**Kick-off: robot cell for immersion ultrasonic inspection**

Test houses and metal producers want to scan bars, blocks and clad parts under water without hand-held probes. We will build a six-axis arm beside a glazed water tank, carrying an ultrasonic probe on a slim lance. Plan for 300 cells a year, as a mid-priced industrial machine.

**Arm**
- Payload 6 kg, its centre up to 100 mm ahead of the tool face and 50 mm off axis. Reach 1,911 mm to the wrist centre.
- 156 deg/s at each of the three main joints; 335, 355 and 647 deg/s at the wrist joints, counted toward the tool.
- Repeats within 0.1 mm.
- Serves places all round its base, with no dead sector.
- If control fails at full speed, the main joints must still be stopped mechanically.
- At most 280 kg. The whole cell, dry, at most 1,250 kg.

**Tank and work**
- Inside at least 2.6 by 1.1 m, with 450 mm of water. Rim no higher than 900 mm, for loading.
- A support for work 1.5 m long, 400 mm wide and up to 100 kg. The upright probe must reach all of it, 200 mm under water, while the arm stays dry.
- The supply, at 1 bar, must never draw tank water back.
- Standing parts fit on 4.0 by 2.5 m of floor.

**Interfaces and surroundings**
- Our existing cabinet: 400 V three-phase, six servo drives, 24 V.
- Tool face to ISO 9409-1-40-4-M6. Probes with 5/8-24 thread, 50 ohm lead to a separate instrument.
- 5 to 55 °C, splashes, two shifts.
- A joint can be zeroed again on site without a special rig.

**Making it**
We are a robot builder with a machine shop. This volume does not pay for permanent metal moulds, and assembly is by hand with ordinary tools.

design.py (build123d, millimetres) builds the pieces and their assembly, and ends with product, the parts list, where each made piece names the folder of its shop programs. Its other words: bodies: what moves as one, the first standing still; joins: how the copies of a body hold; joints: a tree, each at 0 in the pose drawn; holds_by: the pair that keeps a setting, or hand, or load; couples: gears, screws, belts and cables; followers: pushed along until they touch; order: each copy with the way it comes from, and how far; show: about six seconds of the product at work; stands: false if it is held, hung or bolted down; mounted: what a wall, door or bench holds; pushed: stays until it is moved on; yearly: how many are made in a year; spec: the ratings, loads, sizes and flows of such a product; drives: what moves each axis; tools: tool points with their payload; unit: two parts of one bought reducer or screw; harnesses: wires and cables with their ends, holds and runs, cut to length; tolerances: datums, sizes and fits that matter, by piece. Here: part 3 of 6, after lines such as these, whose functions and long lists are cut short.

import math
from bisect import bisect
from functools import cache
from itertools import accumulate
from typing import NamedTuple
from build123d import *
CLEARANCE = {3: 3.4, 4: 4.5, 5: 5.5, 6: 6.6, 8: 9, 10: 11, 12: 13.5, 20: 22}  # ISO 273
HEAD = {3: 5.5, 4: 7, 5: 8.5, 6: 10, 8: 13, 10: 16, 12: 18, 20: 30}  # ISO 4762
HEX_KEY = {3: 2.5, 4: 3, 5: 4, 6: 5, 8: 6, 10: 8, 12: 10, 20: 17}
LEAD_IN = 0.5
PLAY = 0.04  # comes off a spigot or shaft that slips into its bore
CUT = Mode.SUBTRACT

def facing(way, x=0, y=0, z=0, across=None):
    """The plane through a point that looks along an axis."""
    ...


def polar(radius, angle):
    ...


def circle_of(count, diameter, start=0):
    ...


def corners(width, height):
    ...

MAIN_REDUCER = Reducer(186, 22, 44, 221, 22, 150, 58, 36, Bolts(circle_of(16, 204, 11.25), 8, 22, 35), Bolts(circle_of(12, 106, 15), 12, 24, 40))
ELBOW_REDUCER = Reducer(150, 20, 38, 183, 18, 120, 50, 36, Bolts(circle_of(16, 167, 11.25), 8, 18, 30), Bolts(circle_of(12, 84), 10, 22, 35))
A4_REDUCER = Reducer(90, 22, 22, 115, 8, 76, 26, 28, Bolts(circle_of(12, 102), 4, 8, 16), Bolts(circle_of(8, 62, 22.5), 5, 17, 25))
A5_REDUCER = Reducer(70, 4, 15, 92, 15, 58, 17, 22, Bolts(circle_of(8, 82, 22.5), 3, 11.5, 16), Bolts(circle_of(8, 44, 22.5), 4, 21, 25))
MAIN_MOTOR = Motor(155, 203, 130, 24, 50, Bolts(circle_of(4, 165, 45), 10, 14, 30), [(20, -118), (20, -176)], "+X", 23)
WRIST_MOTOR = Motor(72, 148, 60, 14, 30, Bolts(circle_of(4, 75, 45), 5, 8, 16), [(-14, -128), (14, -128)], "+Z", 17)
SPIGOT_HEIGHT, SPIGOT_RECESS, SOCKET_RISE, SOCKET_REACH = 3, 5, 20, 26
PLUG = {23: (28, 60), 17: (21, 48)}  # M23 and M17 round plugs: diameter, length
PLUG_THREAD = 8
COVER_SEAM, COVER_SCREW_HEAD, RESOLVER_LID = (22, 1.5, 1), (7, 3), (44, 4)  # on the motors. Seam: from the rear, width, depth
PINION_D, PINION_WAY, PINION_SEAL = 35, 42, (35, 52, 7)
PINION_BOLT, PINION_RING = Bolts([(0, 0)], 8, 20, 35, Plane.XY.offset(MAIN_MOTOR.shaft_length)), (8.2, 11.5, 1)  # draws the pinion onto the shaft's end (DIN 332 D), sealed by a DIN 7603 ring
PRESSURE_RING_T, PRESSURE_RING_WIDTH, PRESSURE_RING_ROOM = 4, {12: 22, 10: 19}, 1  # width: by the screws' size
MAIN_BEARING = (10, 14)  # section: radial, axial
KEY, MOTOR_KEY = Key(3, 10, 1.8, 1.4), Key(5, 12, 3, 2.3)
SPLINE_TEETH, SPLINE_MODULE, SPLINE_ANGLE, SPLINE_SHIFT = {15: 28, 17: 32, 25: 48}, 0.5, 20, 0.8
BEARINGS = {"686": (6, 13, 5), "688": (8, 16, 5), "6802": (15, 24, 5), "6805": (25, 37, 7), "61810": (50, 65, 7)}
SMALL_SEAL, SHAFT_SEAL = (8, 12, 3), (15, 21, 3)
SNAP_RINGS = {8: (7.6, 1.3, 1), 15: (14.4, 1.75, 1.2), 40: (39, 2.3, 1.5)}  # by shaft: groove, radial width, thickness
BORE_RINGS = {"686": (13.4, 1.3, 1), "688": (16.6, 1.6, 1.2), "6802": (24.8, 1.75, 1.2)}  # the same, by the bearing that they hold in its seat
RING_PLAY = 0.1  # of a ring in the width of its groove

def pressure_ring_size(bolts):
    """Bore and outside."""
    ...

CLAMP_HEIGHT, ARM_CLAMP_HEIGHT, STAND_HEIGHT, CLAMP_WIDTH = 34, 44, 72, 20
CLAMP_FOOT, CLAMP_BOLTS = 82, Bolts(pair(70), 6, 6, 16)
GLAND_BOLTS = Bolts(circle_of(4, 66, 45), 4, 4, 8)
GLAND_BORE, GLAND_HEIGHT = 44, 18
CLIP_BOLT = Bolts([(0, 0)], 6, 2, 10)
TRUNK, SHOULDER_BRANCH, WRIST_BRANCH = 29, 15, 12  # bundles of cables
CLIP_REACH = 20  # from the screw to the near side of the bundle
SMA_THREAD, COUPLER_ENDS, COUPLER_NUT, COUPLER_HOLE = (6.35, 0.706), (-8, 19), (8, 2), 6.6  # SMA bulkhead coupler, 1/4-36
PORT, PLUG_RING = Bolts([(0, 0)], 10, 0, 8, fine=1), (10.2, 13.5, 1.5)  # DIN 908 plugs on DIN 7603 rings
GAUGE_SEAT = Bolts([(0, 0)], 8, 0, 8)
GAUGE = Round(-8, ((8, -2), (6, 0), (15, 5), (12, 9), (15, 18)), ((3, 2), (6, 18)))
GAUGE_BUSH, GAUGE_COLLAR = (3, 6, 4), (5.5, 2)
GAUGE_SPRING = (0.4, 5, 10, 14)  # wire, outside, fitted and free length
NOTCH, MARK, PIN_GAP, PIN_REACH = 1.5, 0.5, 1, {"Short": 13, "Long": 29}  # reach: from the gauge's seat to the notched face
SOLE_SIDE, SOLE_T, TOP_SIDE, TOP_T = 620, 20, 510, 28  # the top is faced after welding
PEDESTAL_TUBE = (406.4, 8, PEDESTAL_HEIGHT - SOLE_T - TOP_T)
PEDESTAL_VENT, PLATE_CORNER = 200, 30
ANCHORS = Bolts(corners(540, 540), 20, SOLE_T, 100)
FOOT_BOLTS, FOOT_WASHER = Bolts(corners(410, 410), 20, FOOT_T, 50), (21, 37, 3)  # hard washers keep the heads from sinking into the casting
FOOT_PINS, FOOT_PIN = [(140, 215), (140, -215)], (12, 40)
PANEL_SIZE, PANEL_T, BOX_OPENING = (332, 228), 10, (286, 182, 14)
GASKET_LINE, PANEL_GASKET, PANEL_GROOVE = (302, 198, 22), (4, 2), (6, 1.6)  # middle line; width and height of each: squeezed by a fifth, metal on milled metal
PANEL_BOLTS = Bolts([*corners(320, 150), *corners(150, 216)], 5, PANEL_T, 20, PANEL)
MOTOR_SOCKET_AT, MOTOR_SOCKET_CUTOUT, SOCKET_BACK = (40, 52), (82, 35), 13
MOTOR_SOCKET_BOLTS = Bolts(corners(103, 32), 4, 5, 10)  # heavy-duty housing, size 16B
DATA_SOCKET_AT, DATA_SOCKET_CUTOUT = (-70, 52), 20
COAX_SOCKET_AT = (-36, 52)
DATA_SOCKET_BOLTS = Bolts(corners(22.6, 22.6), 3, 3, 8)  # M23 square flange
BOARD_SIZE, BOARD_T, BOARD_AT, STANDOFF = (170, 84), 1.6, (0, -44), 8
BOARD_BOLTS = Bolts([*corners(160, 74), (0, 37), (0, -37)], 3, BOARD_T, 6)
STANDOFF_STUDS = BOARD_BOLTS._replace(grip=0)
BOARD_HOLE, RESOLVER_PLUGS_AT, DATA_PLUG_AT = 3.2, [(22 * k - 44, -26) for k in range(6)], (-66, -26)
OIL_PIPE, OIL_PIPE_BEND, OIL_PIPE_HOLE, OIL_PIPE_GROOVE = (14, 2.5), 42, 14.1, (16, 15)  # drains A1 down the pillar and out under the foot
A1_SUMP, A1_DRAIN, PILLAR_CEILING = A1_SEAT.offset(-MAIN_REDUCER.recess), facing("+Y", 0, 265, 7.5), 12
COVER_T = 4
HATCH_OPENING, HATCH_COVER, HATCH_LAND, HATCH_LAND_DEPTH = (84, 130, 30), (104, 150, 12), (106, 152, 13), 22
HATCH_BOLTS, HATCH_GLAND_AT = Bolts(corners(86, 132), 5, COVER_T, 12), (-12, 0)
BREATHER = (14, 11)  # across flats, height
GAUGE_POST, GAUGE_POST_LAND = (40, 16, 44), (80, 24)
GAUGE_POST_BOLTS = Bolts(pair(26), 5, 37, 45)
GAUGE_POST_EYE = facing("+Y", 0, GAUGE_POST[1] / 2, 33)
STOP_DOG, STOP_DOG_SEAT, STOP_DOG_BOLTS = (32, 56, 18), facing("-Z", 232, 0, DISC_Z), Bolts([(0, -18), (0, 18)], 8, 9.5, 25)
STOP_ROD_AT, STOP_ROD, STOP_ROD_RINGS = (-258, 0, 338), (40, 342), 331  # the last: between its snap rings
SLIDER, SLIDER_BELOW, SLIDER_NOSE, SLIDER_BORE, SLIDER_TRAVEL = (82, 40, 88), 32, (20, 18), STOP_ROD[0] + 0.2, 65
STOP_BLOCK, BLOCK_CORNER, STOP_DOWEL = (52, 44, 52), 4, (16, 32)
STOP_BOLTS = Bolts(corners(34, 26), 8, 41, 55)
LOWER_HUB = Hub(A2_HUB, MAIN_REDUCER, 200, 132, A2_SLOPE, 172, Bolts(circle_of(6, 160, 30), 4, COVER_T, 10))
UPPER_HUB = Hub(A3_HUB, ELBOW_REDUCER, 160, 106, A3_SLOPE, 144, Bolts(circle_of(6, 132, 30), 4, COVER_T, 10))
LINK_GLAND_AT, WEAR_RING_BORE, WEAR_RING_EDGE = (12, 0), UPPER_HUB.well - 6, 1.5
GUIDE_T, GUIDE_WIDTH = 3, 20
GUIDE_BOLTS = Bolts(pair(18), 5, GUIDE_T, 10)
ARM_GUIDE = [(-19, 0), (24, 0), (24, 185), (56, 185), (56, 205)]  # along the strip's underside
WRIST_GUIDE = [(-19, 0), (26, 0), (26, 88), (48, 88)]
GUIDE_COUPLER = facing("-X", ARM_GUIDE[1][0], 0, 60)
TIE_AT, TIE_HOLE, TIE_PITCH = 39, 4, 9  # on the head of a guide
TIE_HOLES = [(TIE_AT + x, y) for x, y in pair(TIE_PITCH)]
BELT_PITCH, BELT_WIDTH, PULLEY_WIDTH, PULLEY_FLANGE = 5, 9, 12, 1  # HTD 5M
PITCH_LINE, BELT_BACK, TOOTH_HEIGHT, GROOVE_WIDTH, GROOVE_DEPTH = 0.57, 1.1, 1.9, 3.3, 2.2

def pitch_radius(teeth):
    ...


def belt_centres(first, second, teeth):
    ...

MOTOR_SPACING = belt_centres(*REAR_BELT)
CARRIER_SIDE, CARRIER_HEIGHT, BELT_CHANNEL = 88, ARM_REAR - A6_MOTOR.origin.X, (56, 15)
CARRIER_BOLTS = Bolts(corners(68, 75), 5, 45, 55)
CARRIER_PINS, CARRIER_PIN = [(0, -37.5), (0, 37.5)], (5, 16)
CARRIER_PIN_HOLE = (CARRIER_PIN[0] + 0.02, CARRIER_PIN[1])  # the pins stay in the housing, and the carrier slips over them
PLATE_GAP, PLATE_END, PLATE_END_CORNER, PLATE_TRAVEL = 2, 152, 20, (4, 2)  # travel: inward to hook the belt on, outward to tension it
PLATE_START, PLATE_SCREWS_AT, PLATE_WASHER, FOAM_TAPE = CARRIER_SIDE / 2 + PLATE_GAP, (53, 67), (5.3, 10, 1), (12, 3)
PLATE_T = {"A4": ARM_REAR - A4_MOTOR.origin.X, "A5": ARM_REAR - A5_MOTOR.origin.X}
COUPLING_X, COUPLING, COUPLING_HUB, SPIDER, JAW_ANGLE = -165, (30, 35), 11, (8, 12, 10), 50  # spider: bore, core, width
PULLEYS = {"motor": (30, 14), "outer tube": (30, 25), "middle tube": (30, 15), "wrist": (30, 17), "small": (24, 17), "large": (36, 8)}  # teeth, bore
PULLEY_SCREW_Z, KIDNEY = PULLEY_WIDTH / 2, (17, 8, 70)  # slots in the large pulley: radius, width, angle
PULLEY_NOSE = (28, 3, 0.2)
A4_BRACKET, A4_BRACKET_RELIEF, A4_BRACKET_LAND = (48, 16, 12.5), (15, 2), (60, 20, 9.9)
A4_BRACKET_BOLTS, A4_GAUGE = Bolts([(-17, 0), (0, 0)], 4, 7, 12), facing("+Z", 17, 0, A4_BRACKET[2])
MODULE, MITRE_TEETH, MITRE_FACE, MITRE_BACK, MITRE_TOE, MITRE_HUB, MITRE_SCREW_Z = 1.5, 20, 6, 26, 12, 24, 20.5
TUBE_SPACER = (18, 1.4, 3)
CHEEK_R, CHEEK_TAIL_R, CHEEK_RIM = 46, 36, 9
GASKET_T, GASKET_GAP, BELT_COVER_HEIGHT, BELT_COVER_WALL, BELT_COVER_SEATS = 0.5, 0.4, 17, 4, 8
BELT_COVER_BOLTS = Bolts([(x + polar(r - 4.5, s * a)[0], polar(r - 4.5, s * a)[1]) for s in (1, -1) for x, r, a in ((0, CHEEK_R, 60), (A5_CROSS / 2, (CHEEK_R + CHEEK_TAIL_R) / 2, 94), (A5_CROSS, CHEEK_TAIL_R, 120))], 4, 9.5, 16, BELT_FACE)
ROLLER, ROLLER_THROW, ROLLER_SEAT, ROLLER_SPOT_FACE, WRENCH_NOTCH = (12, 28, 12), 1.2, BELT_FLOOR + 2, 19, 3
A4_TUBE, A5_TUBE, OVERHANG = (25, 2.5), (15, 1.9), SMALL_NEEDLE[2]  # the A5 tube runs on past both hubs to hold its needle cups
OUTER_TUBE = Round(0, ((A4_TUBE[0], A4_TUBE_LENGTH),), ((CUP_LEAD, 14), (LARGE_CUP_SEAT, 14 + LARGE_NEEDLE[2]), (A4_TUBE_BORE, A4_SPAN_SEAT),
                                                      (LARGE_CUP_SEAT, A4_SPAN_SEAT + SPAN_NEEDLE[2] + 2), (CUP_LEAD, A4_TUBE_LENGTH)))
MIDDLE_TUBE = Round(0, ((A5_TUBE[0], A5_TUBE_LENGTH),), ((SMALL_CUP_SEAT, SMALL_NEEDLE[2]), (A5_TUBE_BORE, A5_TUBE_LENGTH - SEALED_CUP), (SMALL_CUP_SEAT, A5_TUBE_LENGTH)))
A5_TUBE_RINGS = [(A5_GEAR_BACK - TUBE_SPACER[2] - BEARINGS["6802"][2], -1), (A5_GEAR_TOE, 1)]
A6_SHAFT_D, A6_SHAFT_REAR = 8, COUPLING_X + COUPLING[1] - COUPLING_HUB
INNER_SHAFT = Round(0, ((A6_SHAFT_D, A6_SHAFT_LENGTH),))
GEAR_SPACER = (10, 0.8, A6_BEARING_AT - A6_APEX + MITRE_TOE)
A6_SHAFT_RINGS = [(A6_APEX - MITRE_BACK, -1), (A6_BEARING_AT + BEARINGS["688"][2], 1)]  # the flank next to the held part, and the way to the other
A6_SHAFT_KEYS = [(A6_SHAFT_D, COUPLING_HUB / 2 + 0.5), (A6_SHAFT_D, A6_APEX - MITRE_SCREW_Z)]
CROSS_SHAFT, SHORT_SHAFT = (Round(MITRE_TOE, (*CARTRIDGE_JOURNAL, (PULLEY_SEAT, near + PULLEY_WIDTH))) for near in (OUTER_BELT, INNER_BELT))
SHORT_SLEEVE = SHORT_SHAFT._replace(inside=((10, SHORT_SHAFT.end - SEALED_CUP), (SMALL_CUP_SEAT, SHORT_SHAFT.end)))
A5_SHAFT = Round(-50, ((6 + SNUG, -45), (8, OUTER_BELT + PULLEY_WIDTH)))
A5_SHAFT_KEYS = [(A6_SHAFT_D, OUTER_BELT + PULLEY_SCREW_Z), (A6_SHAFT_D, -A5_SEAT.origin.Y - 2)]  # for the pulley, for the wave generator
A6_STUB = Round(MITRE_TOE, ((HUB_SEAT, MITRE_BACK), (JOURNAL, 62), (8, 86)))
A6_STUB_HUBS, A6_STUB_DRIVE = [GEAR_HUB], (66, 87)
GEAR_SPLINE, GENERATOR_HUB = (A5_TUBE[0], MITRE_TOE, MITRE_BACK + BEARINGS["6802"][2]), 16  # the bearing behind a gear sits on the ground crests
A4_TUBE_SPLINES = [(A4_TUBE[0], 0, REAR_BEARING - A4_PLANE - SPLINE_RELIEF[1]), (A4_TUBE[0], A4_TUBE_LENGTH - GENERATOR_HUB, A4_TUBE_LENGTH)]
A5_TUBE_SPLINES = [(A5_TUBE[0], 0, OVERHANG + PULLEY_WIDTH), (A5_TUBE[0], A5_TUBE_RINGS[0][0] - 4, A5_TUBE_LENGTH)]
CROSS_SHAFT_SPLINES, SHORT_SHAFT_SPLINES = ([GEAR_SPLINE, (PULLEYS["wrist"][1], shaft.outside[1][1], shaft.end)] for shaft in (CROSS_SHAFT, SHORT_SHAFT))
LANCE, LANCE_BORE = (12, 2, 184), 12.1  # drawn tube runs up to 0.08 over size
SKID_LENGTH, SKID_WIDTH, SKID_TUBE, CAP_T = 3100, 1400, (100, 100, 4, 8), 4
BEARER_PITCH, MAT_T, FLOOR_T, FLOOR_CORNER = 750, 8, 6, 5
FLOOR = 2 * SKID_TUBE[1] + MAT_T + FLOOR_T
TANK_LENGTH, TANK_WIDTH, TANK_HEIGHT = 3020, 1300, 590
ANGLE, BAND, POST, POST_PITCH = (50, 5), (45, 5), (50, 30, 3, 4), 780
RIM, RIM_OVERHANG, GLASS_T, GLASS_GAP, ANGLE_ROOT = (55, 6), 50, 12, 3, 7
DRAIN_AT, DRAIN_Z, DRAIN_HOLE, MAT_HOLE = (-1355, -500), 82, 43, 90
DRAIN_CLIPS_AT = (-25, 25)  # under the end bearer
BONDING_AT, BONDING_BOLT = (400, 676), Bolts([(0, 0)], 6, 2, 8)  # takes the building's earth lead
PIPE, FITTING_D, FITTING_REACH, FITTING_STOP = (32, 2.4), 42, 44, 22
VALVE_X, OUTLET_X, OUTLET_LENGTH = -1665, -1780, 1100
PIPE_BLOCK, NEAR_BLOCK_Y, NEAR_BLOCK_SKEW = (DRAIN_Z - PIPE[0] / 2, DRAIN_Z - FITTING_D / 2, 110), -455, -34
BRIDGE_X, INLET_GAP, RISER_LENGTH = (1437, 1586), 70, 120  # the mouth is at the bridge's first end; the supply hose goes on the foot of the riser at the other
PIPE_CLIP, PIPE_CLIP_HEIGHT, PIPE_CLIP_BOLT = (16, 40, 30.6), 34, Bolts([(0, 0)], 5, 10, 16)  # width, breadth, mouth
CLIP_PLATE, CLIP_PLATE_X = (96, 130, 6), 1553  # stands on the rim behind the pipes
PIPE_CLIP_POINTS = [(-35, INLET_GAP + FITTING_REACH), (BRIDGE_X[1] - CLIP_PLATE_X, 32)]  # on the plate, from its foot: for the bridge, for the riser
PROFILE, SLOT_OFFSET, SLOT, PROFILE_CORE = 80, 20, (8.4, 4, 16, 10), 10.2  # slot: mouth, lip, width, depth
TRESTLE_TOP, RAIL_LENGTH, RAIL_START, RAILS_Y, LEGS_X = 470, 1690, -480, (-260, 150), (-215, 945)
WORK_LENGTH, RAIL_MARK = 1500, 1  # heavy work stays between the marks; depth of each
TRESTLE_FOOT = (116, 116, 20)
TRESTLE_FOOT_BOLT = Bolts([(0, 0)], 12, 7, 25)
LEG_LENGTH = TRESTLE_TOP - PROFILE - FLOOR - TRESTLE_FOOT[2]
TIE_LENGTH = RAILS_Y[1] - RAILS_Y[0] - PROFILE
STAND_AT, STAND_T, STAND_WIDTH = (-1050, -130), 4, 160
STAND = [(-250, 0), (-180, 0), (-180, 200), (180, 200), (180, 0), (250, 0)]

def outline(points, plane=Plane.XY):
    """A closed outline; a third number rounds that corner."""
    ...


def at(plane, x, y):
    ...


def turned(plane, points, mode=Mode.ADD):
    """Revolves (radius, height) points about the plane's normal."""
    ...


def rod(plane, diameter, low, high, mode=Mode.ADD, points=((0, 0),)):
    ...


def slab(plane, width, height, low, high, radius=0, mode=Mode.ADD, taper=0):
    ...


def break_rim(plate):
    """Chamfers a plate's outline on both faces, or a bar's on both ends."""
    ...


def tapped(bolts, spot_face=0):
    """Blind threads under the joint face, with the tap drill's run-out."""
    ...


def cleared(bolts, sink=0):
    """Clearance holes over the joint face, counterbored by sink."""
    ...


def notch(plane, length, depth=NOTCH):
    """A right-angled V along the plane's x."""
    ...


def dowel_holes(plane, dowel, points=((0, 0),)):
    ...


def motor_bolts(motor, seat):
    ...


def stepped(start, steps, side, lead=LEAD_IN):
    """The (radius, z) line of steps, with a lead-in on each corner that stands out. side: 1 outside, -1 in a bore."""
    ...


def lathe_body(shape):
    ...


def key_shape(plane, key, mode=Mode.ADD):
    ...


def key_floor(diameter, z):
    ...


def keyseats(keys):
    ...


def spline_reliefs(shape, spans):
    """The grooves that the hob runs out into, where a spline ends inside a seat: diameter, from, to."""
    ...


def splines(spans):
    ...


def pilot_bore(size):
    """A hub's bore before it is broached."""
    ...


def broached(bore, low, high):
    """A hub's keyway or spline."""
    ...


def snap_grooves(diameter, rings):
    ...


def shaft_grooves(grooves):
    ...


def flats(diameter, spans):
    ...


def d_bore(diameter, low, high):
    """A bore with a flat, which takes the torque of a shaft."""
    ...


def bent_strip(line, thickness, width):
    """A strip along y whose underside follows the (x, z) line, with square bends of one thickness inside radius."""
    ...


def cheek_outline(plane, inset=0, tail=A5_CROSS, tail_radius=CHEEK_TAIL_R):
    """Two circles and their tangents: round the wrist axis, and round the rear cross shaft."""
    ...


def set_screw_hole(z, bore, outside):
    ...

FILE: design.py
def gauge_pin_line(size):
    r, tip, collar = (GAUGE_BUSH[0] - PLAY / 2) / 2, PIN_GAP - PIN_REACH[size], GAUGE.end - GAUGE_BUSH[2]
    return [(0.3, tip), (r, tip + 1.5), (r, collar - GAUGE_COLLAR[1]), (GAUGE_COLLAR[0] / 2, collar - GAUGE_COLLAR[1]), (GAUGE_COLLAR[0] / 2, collar), (r, collar), (r, GAUGE.end)]


def gauge_pin(size):
    line = gauge_pin_line(size)
    with BuildPart() as pin:
        turned(Plane.XY, [(0, line[0][1]), *line, (0, GAUGE.end)])
    return pin.part


def make_short_gauge_pin():
    return gauge_pin("Short")


def make_long_gauge_pin():
    return gauge_pin("Long")


def make_gauge_spring():
    wire, outside, fitted, free = GAUGE_SPRING
    return tube(outside, wire, fitted)


def drive_shaft(shape, spans=(), keys=(), drive=None, grooves=()):
    with BuildPart() as shaft:
        lathe_body(shape)
        shaft_grooves([*grooves, *spline_reliefs(shape, spans)])
        splines(spans)
        keyseats(keys)
        if drive:
            flats(A6_SHAFT_D, [drive])
    return shaft.part


A5_TUBE_GROOVES = snap_grooves(A5_TUBE[0], [(z - way * RING_PLAY, way) for z, way in A5_TUBE_RINGS])
A6_SHAFT_GROOVES = snap_grooves(A6_SHAFT_D, A6_SHAFT_RINGS)
ROD_RINGS = [((STOP_ROD[1] + way * STOP_ROD_RINGS) / 2, way) for way in (-1, 1)]


def make_a4_drive_tube():
    return drive_shaft(OUTER_TUBE, A4_TUBE_SPLINES)


def make_a5_drive_tube():
    return drive_shaft(MIDDLE_TUBE, A5_TUBE_SPLINES, grooves=A5_TUBE_GROOVES)


def make_a6_drive_shaft():
    return drive_shaft(INNER_SHAFT, keys=A6_SHAFT_KEYS, grooves=A6_SHAFT_GROOVES)


def make_sleeve_shaft():
    return drive_shaft(SHORT_SLEEVE, SHORT_SHAFT_SPLINES)


def make_cross_shaft():
    return drive_shaft(CROSS_SHAFT, CROSS_SHAFT_SPLINES)


def make_short_cross_shaft():
    return drive_shaft(SHORT_SHAFT, SHORT_SHAFT_SPLINES)


def make_a5_input_shaft():
    return drive_shaft(A5_SHAFT, keys=A5_SHAFT_KEYS)


def make_a6_input_shaft():
    return drive_shaft(A6_STUB, [GEAR_SPLINE], drive=A6_STUB_DRIVE)


def make_stop_rod():
    with BuildPart() as stop_rod:
        rod(Plane.XY, STOP_ROD[0], 0, STOP_ROD[1])
        break_rim(stop_rod)
        shaft_grooves(snap_grooves(STOP_ROD[0], ROD_RINGS))
    return stop_rod.part


def slit_ring(whole, slit):
    size = whole.bounding_box().size
    with BuildPart() as part:
        add(whole)
        slab(facing("+Z", -size.X / 2), size.X, slit, 0, size.Z, mode=CUT)
    return part.part


def groove_radius(teeth):
    """Where the centres of the grooves' round bottoms lie."""
    return pitch_radius(teeth) - PITCH_LINE - GROOVE_DEPTH + GROOVE_WIDTH / 2


def pulley_blank(kind):
    teeth, bore = PULLEYS[kind]
    tip = pitch_radius(teeth) - PITCH_LINE
    diameter, length, edge = PULLEY_NOSE
    back = stepped(-length, ((diameter, 0), (2 * (tip + 2), PULLEY_FLANGE)), 1, edge)[:-2] if kind == "outer tube" else [(tip + 2, 0)]
    outside = [*back, (tip + 2, PULLEY_FLANGE), (tip, PULLEY_FLANGE), (tip, PULLEY_WIDTH)]
    return outside, stepped(outside[0][1], ((pilot_bore(bore), PULLEY_WIDTH),), -1)


def pulley(kind):
    teeth, bore = PULLEYS[kind]
    outside, inside = pulley_blank(kind)
    with BuildPart() as wheel:
        turned(Plane.XY, outside + inside[::-1])
        with BuildSketch(Plane.XY.offset(PULLEY_FLANGE)):
            with PolarLocations(groove_radius(teeth) + 2, teeth):
                SlotCenterToCenter(4, GROOVE_WIDTH)
        extrude(amount=PULLEY_WIDTH, mode=CUT)
        broached(bore, inside[0][1], PULLEY_WIDTH)
        set_screw_hole(PULLEY_SCREW_Z, bore, 2 * pitch_radius(teeth))
        if kind == "large":
            radius, width, angle = KIDNEY
            with BuildSketch():
                for middle in (90, 270):
                    SlotArc(Edge.make_circle(radius, start_angle=middle - angle / 2, end_angle=middle + angle / 2), width)
            extrude(amount=PULLEY_WIDTH, mode=CUT)
    return wheel.part


def make_motor_pulley():
    return pulley("motor")


def make_outer_tube_pulley():
    return pulley("outer tube")


def make_middle_tube_pulley():
    return pulley("middle tube")


def make_wrist_pulley():
    return pulley("wrist")


def make_small_pulley():
    return pulley("small")


def make_large_pulley():
    return pulley("large")


# ================================================================ milled pieces
def make_motor_carrier():
    with BuildPart() as carrier:
        slab(Plane.XY, CARRIER_SIDE, CARRIER_SIDE, 0, CARRIER_HEIGHT, BLOCK_CORNER)
        slab(facing("+Z", -CARRIER_SIDE / 2), CARRIER_SIDE, BELT_CHANNEL[0], 0, BELT_CHANNEL[1], mode=CUT)
        rod(Plane.XY, WRIST_MOTOR.spigot, 0, CARRIER_HEIGHT, CUT)
        tapped(WRIST_MOTOR.bolts.on(Plane.XY.offset(CARRIER_HEIGHT)))
        cleared(CARRIER_BOLTS, sink=CARRIER_HEIGHT)
        dowel_holes(facing("-Z"), CARRIER_PIN_HOLE, CARRIER_PINS)
    return carrier.part


def plate_outline():
    half = CARRIER_SIDE / 2
    return outline([(PLATE_START, -half, BLOCK_CORNER), (PLATE_END, -half, PLATE_END_CORNER), (PLATE_END, half, PLATE_END_CORNER), (PLATE_START, half, BLOCK_CORNER)])


def plate_slots():
    """Middles, length and width."""
    first, last, width = PLATE_SCREWS_AT[0] - PLATE_TRAVEL[1], PLATE_SCREWS_AT[1] + PLATE_TRAVEL[0], CLEARANCE[CARRIER_BOLTS.m]
    return [((first + last) / 2, y) for _, y in CARRIER_PINS], last - first + width, width


def motor_plate(axis):
    thickness, (middles, length, width) = PLATE_T[axis], plate_slots()
    seat = facing("+Z", MOTOR_SPACING, 0, thickness)
    with BuildPart() as plate:
        extrude(plate_outline(), thickness)
        rod(seat, WRIST_MOTOR.spigot, -thickness, 0, CUT)
        tapped(WRIST_MOTOR.bolts.on(seat))
        with BuildSketch():
            with Locations(*middles):
                SlotOverall(length, width)
        extrude(amount=thickness, mode=CUT)
        if axis == "A5":
            slab(facing("+Z", MOTOR_SPACING / 2), MOTOR_SPACING, BELT_CHANNEL[0], 0, BELT_CHANNEL[1], mode=CUT)
    return plate.part


def make_a4_motor_plate():
    return motor_plate("A4")


def make_a5_motor_plate():
    return motor_plate("A5")


def make_stop_block():
    with BuildPart() as block:
        slab(Plane.XY, *STOP_BLOCK[:2], 0, STOP_BLOCK[2], BLOCK_CORNER)
        cleared(STOP_BOLTS, sink=15)
        dowel_holes(facing("-Z"), STOP_DOWEL)
        notch(Plane.XY.offset(STOP_BLOCK[2]), STOP_BLOCK[0])
    return block.part


def make_stop_dog():
    with BuildPart() as dog:
        slab(Plane.XY, *STOP_DOG[:2], 0, STOP_DOG[2], BLOCK_CORNER)
        cleared(STOP_DOG_BOLTS, sink=15)
        rod(Plane.XY, STOP_DOWEL[0], 0, STOP_DOG[2], CUT)
    return dog.part


def make_stop_slider():
    depth, length, height = SLIDER
    with BuildPart() as slider:
        slab(facing("+Y", z=height / 2), depth, height, -length / 2, length / 2, BLOCK_CORNER)
        for side in (1, -1):
            slab(facing("+Z", 0, side * (length + SLIDER_NOSE[0]) / 2), depth, length, height - SLIDER_NOSE[1], height, mode=CUT)
        rod(facing("+Y", z=SLIDER_BELOW), SLIDER_BORE, -length, length, CUT)
    return slider.part


def make_gauge_bracket():
    length, width, height = A4_BRACKET
    with BuildPart() as bracket:
        slab(Plane.XY, length, width, 0, height, BLOCK_CORNER)
        slab(facing("+Z", length / 2), 2 * A4_BRACKET_RELIEF[0], width, 0, A4_BRACKET_RELIEF[1], mode=CUT)
        cleared(A4_BRACKET_BOLTS, sink=10)
        rod(A4_GAUGE, GAUGE_SEAT.m, -height, 0, CUT)
    return bracket.part


def make_gauge_post():
    with BuildPart() as post:
        slab(Plane.XY, *GAUGE_POST[:2], 0, GAUGE_POST[2], BLOCK_CORNER)
        cleared(GAUGE_POST_BOLTS, sink=10)
        rod(GAUGE_POST_EYE, GAUGE_SEAT.m, -GAUGE_POST[1], 0, CUT)
    return post.part


# ================================================================ sheet and plate
def pressure_ring(bolts):
    with BuildPart() as part:
        add(ring(*pressure_ring_size(bolts), PRESSURE_RING_T))
        cleared(bolts)
    return part.part


def make_main_pressure_ring():
    return pressure_ring(MAIN_REDUCER.output_bolts)


def make_elbow_pressure_ring():
    return pressure_ring(ELBOW_REDUCER.output_bolts)


def make_link_cover():
    with BuildPart() as cover:
        rod(Plane.XY, LOWER_HUB.cover, 0, COVER_T)
        cleared(LOWER_HUB.cover_bolts)
        rod(facing("+Z", *LINK_GLAND_AT), GLAND_BORE, 0, COVER_T, CUT)
        rod(facing("+Z", *LINK_GLAND_AT), GLAND_BOLTS.m, 0, COVER_T, CUT, GLAND_BOLTS.points)
    return cover.part


def make_hatch_cover():
    """Slotted, to go on over the laid harness."""
    gland = facing("+Z", *HATCH_GLAND_AT)
    with BuildPart() as cover:
        slab(Plane.XY, *HATCH_COVER[:2], 0, COVER_T, HATCH_COVER[2])
        cleared(HATCH_BOLTS)
        rod(gland, GLAND_BORE, 0, COVER_T, CUT)
        slab(at(gland, -HATCH_COVER[0] / 2, 0), HATCH_COVER[0], TRUNK + 3, 0, COVER_T, mode=CUT)
        rod(gland, GLAND_BOLTS.m, 0, COVER_T, CUT, GLAND_BOLTS.points)
    return cover.part


def wear_ring_blank():
    with BuildPart() as blank:
        rod(Plane.XY, UPPER_HUB.cover, 0, COVER_T)
        rod(Plane.XY, WEAR_RING_BORE, 0, COVER_T, CUT)
        cleared(UPPER_HUB.cover_bolts)
    return blank.part


def make_wear_ring():
    """Keeps the conduit off the casting's edge where it slides out of the link arm."""
    with BuildPart() as wear_ring:
        add(wear_ring_blank())
        fillet([edge for edge in wear_ring.edges().filter_by(GeomType.CIRCLE) if math.isclose(edge.radius, WEAR_RING_BORE / 2)], WEAR_RING_EDGE)
    return wear_ring.part


def gasket_frame(width, height, mode=Mode.ADD):
    length, breadth, corner = GASKET_LINE
    with BuildSketch() as frame:
        RectangleRounded(length + width, breadth + width, corner + width / 2)
        RectangleRounded(length - width, breadth - width, corner - width / 2, mode=CUT)
    extrude(frame.sketch, height, mode=mode)


def panel_blank():
    with BuildPart() as panel:
        slab(Plane.XY, *PANEL_SIZE, 0, PANEL_T, 10)
        slab(at(Plane.XY, *MOTOR_SOCKET_AT), *MOTOR_SOCKET_CUTOUT, 0, PANEL_T, 3, CUT)
        rod(at(Plane.XY, *DATA_SOCKET_AT), DATA_SOCKET_CUTOUT, 0, PANEL_T, CUT)
    return panel.part


def make_connector_panel():
    """Inside the gasket every thread is blind."""
    with BuildPart() as panel:
        add(panel_blank())
        break_rim(panel)
        rod(at(Plane.XY, *COAX_SOCKET_AT), COUPLER_HOLE, 0, PANEL_T, CUT)
        cleared(PANEL_BOLTS.on(Plane.XY))
        gasket_frame(*PANEL_GROOVE, CUT)
        tapped(MOTOR_SOCKET_BOLTS.on(facing("+Z", *MOTOR_SOCKET_AT, PANEL_T)))
        tapped(DATA_SOCKET_BOLTS.on(facing("+Z", *DATA_SOCKET_AT, PANEL_T)))
        tapped(STANDOFF_STUDS.on(facing("-Z", *BOARD_AT)))
    return panel.part


def make_panel_gasket():
    with BuildPart() as gasket:
        gasket_frame(*PANEL_GASKET)
    return gasket.part


def make_resolver_board():
    with BuildPart() as board:
        slab(Plane.XY, *BOARD_SIZE, 0, BOARD_T)
        rod(Plane.XY, BOARD_HOLE, 0, BOARD_T, CUT, BOARD_BOLTS.points)
    return board.part


def make_belt_cover_gasket():
    with BuildPart() as gasket:
        extrude(cheek_outline(Plane.XY), GASKET_T)
        extrude(cheek_outline(Plane.XY, CHEEK_RIM), GASKET_T, mode=CUT)
        cleared(BELT_COVER_BOLTS.on(Plane.XY))
    return gasket.part


def cable_guide(line):
    with BuildPart() as guide:
        bent_strip(line, GUIDE_T, GUIDE_WIDTH)
        cleared(GUIDE_BOLTS)
    return guide.part


def make_arm_cable_guide():
    with BuildPart() as guide:
        add(cable_guide(ARM_GUIDE))
        rod(GUIDE_COUPLER, COUPLER_HOLE, 0, GUIDE_T, CUT)
        rod(Plane.XY.offset(ARM_GUIDE[2][1]), TIE_HOLE, 0, GUIDE_T, CUT, TIE_HOLES)
    return guide.part


def make_wrist_cable_guide():
    return cable_guide(WRIST_GUIDE)


def make_specimen_stand():
    with BuildPart() as stand:
        bent_strip(STAND, STAND_T, STAND_WIDTH)
    return stand.part


def dressed(blank):
    with BuildPart() as plate:
        add(blank)
        break_rim(plate)
    return plate.part


def pedestal_sole_blank():
    with BuildPart() as sole:
        slab(Plane.XY, SOLE_SIDE, SOLE_SIDE, 0, SOLE_T, PLATE_CORNER)
        rod(Plane.XY, PEDESTAL_VENT, 0, SOLE_T, CUT)
        cleared(ANCHORS)
    return sole.part


def make_pedestal_sole():
    return dressed(pedestal_sole_blank())


def pedestal_top_blank():
    with BuildPart() as top:
        slab(Plane.XY, TOP_SIDE, TOP_SIDE, 0, TOP_T, PLATE_CORNER)
        rod(Plane.XY, PEDESTAL_VENT, 0, TOP_T, CUT)
        rod(Plane.XY, FOOT_BOLTS.m, 0, TOP_T, CUT, FOOT_BOLTS.points)
        rod(Plane.XY, FOOT_PIN[0], 0, TOP_T, CUT, FOOT_PINS)
    return top.part


def make_pedestal_top():
    return dressed(pedestal_top_blank())


def drained_sheet(thickness, hole):
    with BuildPart() as sheet:
        slab(Plane.XY, SKID_LENGTH, SKID_WIDTH, 0, thickness, FLOOR_CORNER)
        rod(Plane.XY, hole, 0, thickness, CUT, [DRAIN_AT])
    return sheet.part


def tank_floor_blank():
    with BuildPart() as floor:
        add(drained_sheet(FLOOR_T, DRAIN_HOLE))
        rod(Plane.XY, BONDING_BOLT.m, 0, FLOOR_T, CUT, [BONDING_AT])
    return floor.part


def make_tank_floor():
    return dressed(tank_floor_blank())


def make_bedding_mat():
    return drained_sheet(MAT_T, MAT_HOLE)


def make_tube_end_plate():
    with BuildPart() as plate:
        slab(Plane.XY, *SKID_TUBE[:2], 0, CAP_T, SKID_TUBE[3])
    return plate.part


def make_clip_plate():
    width, height, thickness = CLIP_PLATE
    with BuildPart() as plate:
        slab(facing("+Z", 0, height / 2), width, height, -thickness, 0, 10)
        break_rim(plate)
        rod(Plane.XY, PIPE_CLIP_BOLT.m, -thickness, 0, CUT, PIPE_CLIP_POINTS)
    return plate.part


# ================================================================ sawn stock, along z
RUNNER_LENGTH, BEARER_LENGTH = SKID_LENGTH - 2 * CAP_T, SKID_WIDTH - 2 * CAP_T
LONG_BAND, SHORT_BAND = TANK_LENGTH - 2 * ANGLE[0], TANK_WIDTH - 2 * ANGLE[0]
LONG_RIM, SHORT_RIM = TANK_LENGTH + 2 * RIM_OVERHANG, TANK_WIDTH + 2 * (RIM_OVERHANG - RIM[0])
RIM_TOP = FLOOR + TANK_HEIGHT + RIM[1]
RISER_TOP = RIM_TOP + INLET_GAP + FITTING_REACH
RISER_FOOT = RISER_TOP - FITTING_STOP - RISER_LENGTH
DRAIN_CLIP_SEATS = [facing("+Y", x, SKID_TUBE[1] / 2, BEARER_LENGTH / 2 + DRAIN_AT[1] + CLIP_REACH + PIPE[0] / 2, "-Z") for x in DRAIN_CLIPS_AT]
PIPE_LENGTHS = {"drain": DRAIN_AT[0] - VALVE_X - 2 * FITTING_STOP, "nipple": VALVE_X - OUTLET_X - 2 * FITTING_STOP, "outlet": OUTLET_LENGTH,
                "bridge": BRIDGE_X[1] - BRIDGE_X[0] - 2 * FITTING_STOP, "riser": RISER_LENGTH}


def tube(diameter, wall, length):
    with BuildPart() as stock:
        rod(Plane.XY, diameter, 0, length)
        rod(Plane.XY, diameter - 2 * wall, 0, length, CUT)
    return stock.part


def box_tube(width, height, wall, radius, length):
    with BuildPart() as stock:
        slab(Plane.XY, width, height, 0, length, radius)
        slab(Plane.XY, width - 2 * wall, height - 2 * wall, 0, length, radius - wall, CUT)
    return stock.part


def flat_bar(width, height, length):
    with BuildPart() as stock:
        slab(Plane.XY, width, height, 0, length)
    return stock.part


def make_gear_spacer():
    return tube(*GEAR_SPACER)


def make_tube_spacer():
    return tube(*TUBE_SPACER)


def make_oil_drain_pipe():
    (diameter, wall), top, (_, end, level) = OIL_PIPE, A1_SUMP.origin.Z, A1_DRAIN.origin
    with BuildPart() as pipe:
        with BuildLine(Plane.YZ):
            FilletPolyline((0, top), (0, level), (end, level), radius=OIL_PIPE_BEND)
        with BuildSketch(A1_SUMP):
            Circle(diameter / 2)
            Circle(diameter / 2 - wall, mode=CUT)
        sweep()
        rod(A1_DRAIN, PORT.m, -PORT.depth, 0, CUT)
    return pipe.part


def make_lance_tube():
    return tube(*LANCE)


def make_pedestal_tube():
    return tube(*PEDESTAL_TUBE)


def make_skid_runner():
    return box_tube(*SKID_TUBE, RUNNER_LENGTH)


def make_skid_bearer():
    return box_tube(*SKID_TUBE, BEARER_LENGTH)


def make_drain_bearer():
    with BuildPart() as bearer:
        add(make_skid_bearer())
        for seat in DRAIN_CLIP_SEATS:
            rod(seat, CLIP_BOLT.m, -SKID_TUBE[2], 0, CUT)
    return bearer.part


def make_tank_post():
    return box_tube(*POST, TANK_HEIGHT)


def make_corner_angle():
    leg, wall = ANGLE
    with BuildPart() as angle:
        extrude(outline([(0, 0), (leg, 0), (leg, wall), (wall, wall), (wall, leg), (0, leg)]), TANK_HEIGHT)
    return angle.part


def make_long_band():
    return flat_bar(*BAND, LONG_BAND)


def make_short_band():
    return flat_bar(*BAND, SHORT_BAND)


def make_long_rim():
    return dressed(flat_bar(*RIM, LONG_RIM))


def make_short_rim():
    return flat_bar(*RIM, SHORT_RIM)


def make_pipe_block():
    return flat_bar(*PIPE_BLOCK)


def make_bridge_pipe():
    return tube(*PIPE, PIPE_LENGTHS["bridge"])


def make_drain_pipe():
    return tube(*PIPE, PIPE_LENGTHS["drain"])


def make_pipe_nipple():
    return tube(*PIPE, PIPE_LENGTHS["nipple"])


def make_outlet_pipe():
    return tube(*PIPE, PIPE_LENGTHS["outlet"])


def make_riser_pipe():
    return tube(*PIPE, PIPE_LENGTHS["riser"])


def profile_section():
    """Outline and side voids of the slotted 80 x 80 profile."""
    half, (mouth, lip, width, depth) = PROFILE / 2, SLOT
    slot = [(0, -mouth / 2), (-lip, -mouth / 2), (-lip, -width / 2), (-depth + 2, -width / 2), (-depth - 2, -mouth / 2)]
    side = [(half, 2 - half), *[(half + x, middle + y) for middle in (-SLOT_OFFSET, SLOT_OFFSET) for x, y in slot + [(x, -y) for x, y in slot[::-1]]], (half, half - 2)]
    void = [(12, -7), (22, -17), (25, -14), (30, -9), (half - 3, -9), (half - 3, 9), (30, 9), (25, 14), (22, 17), (12, 7)]
    quarters = lambda points: [[(x * c - y * s, x * s + y * c) for x, y in points] for c, s in ((1, 0), (0, 1), (-1, 0), (0, -1))]
    return sum(quarters(side), []), quarters(void)


def slotted_profile(length):
    rim, voids = profile_section()
    with BuildPart() as profile:
        extrude(outline(rim), length)
        for void in voids:
            extrude(outline(void), length, mode=CUT)
        rod(Plane.XY, PROFILE_CORE, 0, length, CUT)
    return profile.part


def make_trestle_rail():
    """Grooves across its top mark the length that takes heavy work."""
    with BuildPart() as rail:
        add(slotted_profile(RAIL_LENGTH))
        for side in (-1, 1):
            notch(facing("+X", PROFILE / 2, 0, (RAIL_LENGTH + side * WORK_LENGTH) / 2, "+Y"), PROFILE, RAIL_MARK)
    return rail.part


def make_trestle_tie():
    return slotted_profile(TIE_LENGTH)


def make_trestle_leg():
    with BuildPart() as leg:
        add(slotted_profile(LEG_LENGTH))
        rod(Plane.XY, TRESTLE_FOOT_BOLT.m, 0, TRESTLE_FOOT_BOLT.depth, CUT)
    return leg.part


def make_trestle_foot():
    with BuildPart() as foot:
        slab(Plane.XY, *TRESTLE_FOOT[:2], 0, TRESTLE_FOOT[2], BLOCK_CORNER)
        cleared(TRESTLE_FOOT_BOLT, sink=15)
    return foot.part


# ================================================================ bought pieces
def ring(bore, outside, width):
    with BuildPart() as part:
        rod(Plane.XY, outside, 0, width)
        if bore:
            rod(Plane.XY, bore, 0, width, CUT)
    return part.part


def hexagon(across_flats, low, high, mode=Mode.ADD):
    extrude(outline(circle_of(6, across_flats / math.cos(math.pi / 6)), Plane.XY.offset(low)), high - low, mode=mode)


@cache
def cap_screw(m, length):
    with BuildPart() as screw:
        turned(Plane.XY, [(0, -length), (0.42 * m, -length), (m / 2, 0.08 * m - length), (m / 2, 0), (HEAD[m] / 2, 0), (HEAD[m] / 2, 0.9 * m), (HEAD[m] / 2 - 0.1 * m, m), (0, m)])
        hexagon(HEX_KEY[m], 0.45 * m, m, CUT)
    return screw.part


def grub_screw(m, length):
    with BuildPart() as screw:
        rod(Plane.XY, m, -length, 0)
        hexagon(m / 2, -0.4 * length, 0, CUT)
    return screw.part


def parallel_key(key):
    with BuildPart() as part:
        key_shape(Plane.XY, key)
    return part.part


def make_screw_plug():
    with BuildPart() as plug:
        rod(Plane.XY, PORT.m, -PORT.length, 0)
        rod(Plane.XY, 14, 0, 3)
        hexagon(5, -2, 3, CUT)
    return plug.part


def make_breather():
    across_flats, height = BREATHER
    with BuildPart() as valve:
        rod(Plane.XY, PORT.m, -PORT.length, 0)
        hexagon(across_flats, 0, height / 2)
        turned(Plane.XY, [(0, 0), (4, 0), (4, height - 4), (6, height - 4), (6, height, 2), (0, height)])
        rod(Plane.XY, 4, -PORT.length, height / 2, CUT)
    return valve.part


def make_standoff():
    with BuildPart() as standoff:
        hexagon(5.5, 0, STANDOFF)
        rod(Plane.XY, 3, -STANDOFF_STUDS.length, 0)
        rod(Plane.XY, 3, STANDOFF - 6, STANDOFF, CUT)
    return standoff.part


@cache
def bearing_ring(name, which):
    bore, outside, width = BEARINGS[name]
    race = bore + 0.32 * (outside - bore)
    with BuildPart() as part:
        add(ring(bore, race, width) if which == "inner" else ring(race + 0.1, outside, width))
        if which == "outer":
            for z in (0, width):  # the shields lie back
                rod(Plane.XY, outside - 0.32 * (outside - bore), z - 0.3, z + 0.3, CUT)
    return part.part


def needle_bearing(bore, outside, width):
    return ring(bore + PLAY, outside, width)


def lip_seal(bore, outside, width):
    """The lip is drawn free, a tenth of the section into its shaft."""
    with BuildPart() as seal:
        r, R, lip = bore / 2, outside / 2, bore / 2 - 0.055 * (outside - bore)
        turned(Plane.XY, [(R - 2.5, 0), (R, 0), (R, width), (r + 1, width), (r + 1, 3), (lip, 2), (lip, 1), (r + 3, 1), (r + 3, width - 2), (R - 2.5, width - 2)])
    return seal.part


def slim_seal(bore, outside, width):
    """A sealing ring of a needle cup's section, with its lip and its oversize jacket drawn free."""
    with BuildPart() as seal:
        r, R = bore / 2, outside / 2 + 0.04
        turned(Plane.XY, [(R - 0.8, 0), (R, 0), (R, width), (r + 0.4, width), (r - 0.1, 0.8), (r + 0.3, 0.4), (r + 0.9, width - 0.8), (R - 0.8, width - 0.8)])
    return seal.part


def snap_ring(diameter):
    bottom, width, thickness = SNAP_RINGS[diameter]
    return slit_ring(ring(bottom, bottom + 2 * width, thickness), 1.5)


def bore_snap_ring(bearing):
    bottom, width, thickness = BORE_RINGS[bearing]
    return slit_ring(ring(bottom - 2 * width, bottom, thickness), round(bottom / 5))

def mitre_gear(bore):
    cone, lean45 = MODULE * MITRE_TEETH / math.sqrt(2), math.sqrt(0.5)
    base, toe = cone * math.cos(math.radians(20)), 1 - MITRE_FACE / cone
    involute = lambda r: math.tan(a := math.acos(min(base / r, 1))) - a
    heel = lambda h: ((cone + h) * lean45, (cone - h) * lean45)

    def gap(z):
        flank = []
        for h in (-1.25 * MODULE, 0, 1.1 * MODULE):
            half = ((math.pi * MODULE / 4 + 0.05) / cone - involute(cone) + involute(cone + h)) / lean45
            flank.append(Vector(*polar(z * heel(h)[0] / heel(h)[1], math.degrees(half)), z))
        other = [Vector(p.X, -p.Y, p.Z) for p in flank]
        return Wire([Edge.make_three_point_arc(*flank), Edge.make_line(flank[2], other[2]), Edge.make_three_point_arc(*other[::-1]), Edge.make_line(other[0], flank[0])])

    with BuildPart() as gear:
        tip, collar = heel(MODULE), bore / 2 + 1.3
        turned(Plane.XY, [(pilot_bore(bore) / 2, MITRE_TOE), (9.5, MITRE_TOE), (tip[0] * toe, tip[1] * toe), tip, (13, 17), (MITRE_HUB / 2, 17), (MITRE_HUB / 2, MITRE_BACK - 0.5), (collar, MITRE_BACK - 0.5), (collar, MITRE_BACK), (pilot_bore(bore) / 2, MITRE_BACK)])
        with PolarLocations(0, MITRE_TEETH, 90 / MITRE_TEETH):
            add(Solid.make_loft([gap(9), gap(16.8)], ruled=True), mode=CUT)
        broached(bore, MITRE_TOE - 2, MITRE_BACK)
        if bore in SPLINE_TEETH:  # plain over the hob's run-out
            rod(Plane.XY, bore + PLAY, GEAR_SPLINE[2] - LEAD_IN, MITRE_BACK, CUT)
        set_screw_hole(MITRE_SCREW_Z, bore, MITRE_HUB)
    return gear.part


def belt_path(belt, roller=None):
    """The pitch line, anticlockwise from the first pulley. For each wheel: centre, radius (negative on the belt's back), heading onto it, wrap, and the run that follows."""
    centres = belt_centres(*belt)
    wheels = [(Vector(0, 0), pitch_radius(belt[0])), (Vector(centres, 0), pitch_radius(belt[1]))]
    if roller:
        wheels.insert(1 + (roller.centre[1] > 0), (wheels[1][0] + Vector(roller.centre), -ROLLER[1] / 2 - BELT_BACK))
    steps = [(b - a, rb - ra) for (a, ra), (b, rb) in zip(wheels, wheels[1:] + wheels[:1])]
    headings = [math.atan2(step.Y, step.X) - math.asin(rise / step.length) for step, rise in steps]
    return [(centre, r, headings[k - 1], abs(r) * (math.copysign(1, r) * (headings[k] - headings[k - 1]) % math.tau), math.sqrt(steps[k][0].length ** 2 - steps[k][1] ** 2))
            for k, (centre, r) in enumerate(wheels)]


def toothed_belt(belt, roller=None):
    path, teeth = belt_path(belt, roller), roller.teeth if roller else belt[2]
    starts = [0, *accumulate(wrap + run for *_, wrap, run in path)]

    def along(s, h):
        """The point s along the pitch line, and h outside it."""
        s %= starts[-1]
        k = min(bisect(starts, s), len(path)) - 1
        centre, r, heading, wrap, run = path[k]
        heading = math.degrees(heading + min(s - starts[k], wrap) / r)
        return centre + Vector(polar(r + h, heading - 90)) + Vector(polar(max(s - starts[k] - wrap, 0), heading))

    tooth = [(-1.45, 0), (-1.3, 1.1), (-0.6, TOOTH_HEIGHT), (0.6, TOOTH_HEIGHT), (1.3, 1.1), (1.45, 0)]
    with BuildPart() as band:
        with BuildLine() as back:
            for start, (*_, wrap, run) in zip(starts, path):
                a, b, c, d = (along(start + s, BELT_BACK) for s in (0, wrap / 2, wrap, wrap + run))
                ThreePointArc(a, b, c)
                Line(c, d)
        inside = Wire.make_polygon([along(path[0][3] / 2 + k * starts[-1] / teeth + u, 0.03 - PITCH_LINE - depth) for k in range(teeth) for u, depth in tooth])
        extrude(Face(back.wire(), [inside]), BELT_WIDTH, dir=(0, 0, 1))
    return band.part


def coupling_sectors(middles, angle, inner, low, high):
    for middle in middles:
        revolve(outline([(inner, low), (COUPLING[0] / 2, low), (COUPLING[0] / 2, high), (inner, high)], Plane.XZ.rotated((0, 0, middle - angle / 2))), Axis.Z, angle)


def coupling_hub(bore, jaws):
    """z = 0 is the end of its shaft, which lies below."""
    diameter, length = COUPLING
    with BuildPart() as hub:
        rod(Plane.XY, diameter, -COUPLING_HUB, 0)
        coupling_sectors(jaws, JAW_ANGLE, SPIDER[1] / 2 + 1.5, 0, (length + SPIDER[2]) / 2 - COUPLING_HUB)
        rod(Plane.XY, bore, -COUPLING_HUB, 0, CUT)
        broached(bore, -COUPLING_HUB, 0)
        set_screw_hole(-A6_SHAFT_KEYS[0][1], bore, diameter)
    return hub.part


def make_coupling_spider():
    with BuildPart() as spider:
        add(ring(*SPIDER))
        coupling_sectors(range(45, 360, 90), 91 - JAW_ANGLE, SPIDER[1] / 2 - 1, 0, SPIDER[2])  # a degree of preload
    return spider.part


def reducer_case(unit):
    with BuildPart() as case:
        rod(Plane.XY, unit.body - PLAY * (4 if unit.cycloidal else 1), -unit.below, unit.above)
        chamfer(case.faces().sort_by(Axis.Z)[0].edges(), LEAD_IN)
        rod(Plane.XY, unit.flange, 0, unit.flange_t)
        cleared(unit.case_bolts, sink=unit.flange_t - unit.case_bolts.grip)
        if unit.cycloidal:
            radial_section, width = MAIN_BEARING
            rod(Plane.XY, unit.output + 1, -unit.below, unit.above, CUT)
            rod(Plane.XY, unit.output + 2 * radial_section, -unit.below, 2 + width - unit.below, CUT)
            rod(Plane.XY, unit.output + 2 * radial_section, unit.above - width - 10, unit.above, CUT)
        else:
            rod(Plane.XY, unit.output + 0.2, 2 - unit.below, unit.above, CUT)
            rod(Plane.XY, 0.6 * unit.output + 0.2, -unit.below, unit.above, CUT)
    return case.part


def reducer_output(unit):
    """z = 0 is the output's face."""
    back = 2.5 - unit.below - unit.height
    with BuildPart() as output:
        rod(Plane.XY, unit.output - PLAY, back, 0)
        chamfer(output.faces().sort_by(Axis.Z)[-1].edges(), LEAD_IN)
        rod(Plane.XY, unit.bore, back, 0, CUT)
        if not unit.cycloidal:  # room for the wave generator
            rod(Plane.XY, 0.6 * unit.output + 0.2, back, -8, CUT)
        rod(Plane.XY, unit.output_bolts.m, -unit.output_bolts.depth, 0, CUT, unit.output_bolts.points)
    return output.part


def main_bearing(unit):
    return ring(unit.output + 0.1, unit.output + 2 * MAIN_BEARING[0], MAIN_BEARING[1])


def main_seal(unit):
    return lip_seal(unit.output - PLAY, unit.output + 2 * MAIN_BEARING[0], 9)


def wave_generator(unit):
    with BuildPart() as generator:
        rod(Plane.XY, 0.6 * unit.output, -unit.below, unit.height - 8.5)
        if unit is A4_REDUCER:
            rod(Plane.XY, 40, -unit.below - 2 - GENERATOR_HUB, -unit.below)
            rod(Plane.XY, SHAFT_SEAL[1], -unit.below - 2, unit.height, CUT)
            broached(A4_TUBE[0], -unit.below - 2 - GENERATOR_HUB, -unit.below - 2)
            set_screw_hole(-unit.below - 10, A4_TUBE[0], 40)
        elif unit is A5_REDUCER:
            rod(Plane.XY, A6_SHAFT_D + PLAY, -unit.below, unit.height, CUT)
            broached(A6_SHAFT_D, -unit.below, unit.height)
        else:
            d_bore(A6_SHAFT_D + PLAY, -unit.below, unit.height)
    return generator.part


def input_pinion(length):
    """Sits keyed on the motor's shaft, and is screwed against its end; z = 0 is the motor's flange."""
    with BuildPart() as pinion:
        rod(Plane.XY, PINION_D, 8, length)
        chamfer(pinion.edges().filter_by(GeomType.CIRCLE), 1)
        rod(Plane.XY, MAIN_MOTOR.shaft, 8, MAIN_MOTOR.shaft_length, CUT)
        slab(facing("+Z", MAIN_MOTOR.shaft / 2), 6.6, 8, 8, MAIN_MOTOR.shaft_length, mode=CUT)
        cleared(PINION_BOLT._replace(grip=PINION_BOLT.grip - PINION_RING[2]), sink=length)
    return pinion.part


def motor_inside(motor):
    """Bore, and the z ranges of stator, brake and resolver."""
    return round(0.76 * motor.side), *((round(-a * motor.length), round(-b * motor.length)) for a, b in ((0.58, 0.13), (0.78, 0.63), (0.95, 0.86)))


def motor_case(motor):
    side, length, bolts = motor.side, motor.length, motor.bolts
    octagon = lambda s, c: [(i * x, j * y) for i, j in ((1, 1), (-1, 1), (-1, -1), (1, -1)) for x, y in ((s / 2, s / 2 - c), (s / 2 - c, s / 2))[::i * j]]
    bore, stator, brake, resolver = motor_inside(motor)
    with BuildPart() as case:
        extrude(outline(octagon(side, 0.12 * side), Plane.XY.offset(12 - length)), length - 12)
        loft([outline(octagon(side, 0.12 * side), Plane.XY.offset(12 - length)), outline(octagon(0.8 * side, 0.2 * side), Plane.XY.offset(-length))])
        start, width, depth = COVER_SEAM
        slab(Plane.XY, side, side, start - length, start + width - length, mode=CUT)
        extrude(outline(octagon(side - 2 * depth, 0.12 * side), Plane.XY.offset(start - length)), width)
        with BuildSketch(Plane.XY.offset(-length)):  # channels to the screws
            with PolarLocations(math.hypot(*bolts.points[0]) + 15, 4, 45):
                SlotCenterToCenter(30, HEAD[bolts.m] + 4)
        extrude(amount=length, mode=CUT)
        extrude(outline(octagon(side, 0.07 * side)), -bolts.grip)
        cleared(motor_bolts(motor, Plane.XY))
        rod(Plane.XY, motor.spigot - PLAY, 0, SPIGOT_HEIGHT)
        if motor is WRIST_MOTOR:
            slab(Plane.XY, RESOLVER_LID[0], RESOLVER_LID[0], -length - RESOLVER_LID[1], -length, 8)
        else:  # cap over the shaft's rear end, and the cover's screws
            rod(Plane.XY, 38, -length - 15, -length)
            rod(Plane.XY, COVER_SCREW_HEAD[0], -length - COVER_SCREW_HEAD[1], -length, points=corners(side / 2, side / 2))
        for x, z in motor.sockets:
            rod(facing("+Y", x, side / 2, z), PLUG[motor.plug][0] + 2, -1, SOCKET_RISE + PLUG[motor.plug][0] / 2 + 1)
            fillet(case.faces().filter_by(Plane.XZ).sort_by_distance((x, side, z))[0].edges(), 5)
            rod(facing(motor.socket_way, x, side / 2 + SOCKET_RISE, z), motor.plug, 0, SOCKET_REACH)
        rod(Plane.XY, bore, brake[0], stator[1] + 4, CUT)
        rod(Plane.XY, motor.shaft + 26, resolver[0] - 2, resolver[1], CUT)
        rod(Plane.XY, motor.shaft + 6.1, resolver[0], SPIGOT_HEIGHT, CUT)
    return case.part


def motor_part(motor, which):
    bore, stator, brake, resolver = motor_inside(motor)
    outside, inside, span = {"stator": (bore, round(0.62 * bore) + 1, stator), "brake": (bore - 6, motor.shaft + 7, brake), "resolver": (motor.shaft + 26, motor.shaft + 7, resolver)}[which]
    with BuildPart() as part:
        rod(Plane.XY, outside, *span)
        rod(Plane.XY, inside, *span, CUT)
    return part.part


def motor_rotor(motor):
    bore, stator, brake, resolver = motor_inside(motor)
    with BuildPart() as rotor:
        rod(Plane.XY, motor.shaft + 6, resolver[0], 0)
        rod(Plane.XY, round(0.62 * bore), stator[0] + 4, stator[1] - 4)
        rod(Plane.XY, motor.shaft, 0, motor.shaft_length)
        if motor is WRIST_MOTOR:
            key_shape(key_floor(motor.shaft, motor.shaft_length - MOTOR_KEY.length / 2 - 1), MOTOR_KEY)
        else:  # parallel key, DIN 6885
            slab(facing("+Z", motor.shaft / 2), 6, 8, 10, motor.shaft_length - 3)
            tapped(PINION_BOLT)
    return rotor.part


def round_plug(size):
    """z = 0 is the socket's mouth."""
    diameter, length = PLUG[size]
    r, end = diameter / 2, length - PLUG_THREAD
    with BuildPart() as plug:
        turned(Plane.XY, [(size / 2, -PLUG_THREAD), (r, -PLUG_THREAD), (r, 10), (r - 2, 11), (r - 2, end - 14), (r - 1, end - 13), (r - 1, end - 4), (r - 5, end), (0, end), (0, 0), (size / 2, 0)])
    return plug.part


def make_motor_socket():
    with BuildPart() as socket:
        slab(Plane.XY, 113, 43, 0, MOTOR_SOCKET_BOLTS.grip, 5)
        slab(Plane.XY, 93, 43, 0, 29, 5)
        slab(Plane.XY, MOTOR_SOCKET_CUTOUT[0] - 2, MOTOR_SOCKET_CUTOUT[1] - 2, -SOCKET_BACK, 0, 3)
        slab(Plane.XY, 85, 35, 14, 29, 3, CUT)
        cleared(MOTOR_SOCKET_BOLTS)
    return socket.part


def make_data_socket():
    with BuildPart() as socket:
        slab(Plane.XY, 28, 28, 0, DATA_SOCKET_BOLTS.grip, 2.5)
        rod(Plane.XY, 23, 0, 22)
        rod(Plane.XY, DATA_SOCKET_CUTOUT - 1, -SOCKET_BACK, 0)
        rod(Plane.XY, 19, 10, 22, CUT)
        cleared(DATA_SOCKET_BOLTS)
    return socket.part


def make_coax_coupler():
    """z = 0 is the face of its flange; the long thread goes up through the wall."""
    with BuildPart() as coupler:
        rod(Plane.XY, SMA_THREAD[0], *COUPLER_ENDS)
        hexagon(COUPLER_NUT[0] + 1.5, -2, 0)
    return coupler.part


def hexagon_nut(bore, across_flats, height):
    with BuildPart() as nut:
        hexagon(across_flats, 0, height)
        rod(Plane.XY, bore, 0, height, CUT)
    return nut.part


def conduit_clamp(bore, height, foot=CLAMP_BOLTS.grip, hole=CLEARANCE[CLAMP_BOLTS.m]):
    with BuildPart() as clamp:
        slab(Plane.XY, CLAMP_FOOT, CLAMP_WIDTH, 0, foot, 5)
        slab(Plane.XY, 36, CLAMP_WIDTH - 8, 0, height)
        turned(facing("+Y", z=height), [(0, -CLAMP_WIDTH / 2), (bore / 2 + 5, -CLAMP_WIDTH / 2, 3), (bore / 2 + 5, CLAMP_WIDTH / 2, 3), (0, CLAMP_WIDTH / 2)])
        rod(facing("+Y", z=height), bore, -CLAMP_WIDTH, CLAMP_WIDTH, CUT)
        rod(Plane.XY, hole, 0, foot, CUT, CLAMP_BOLTS.points)
    return clamp.part
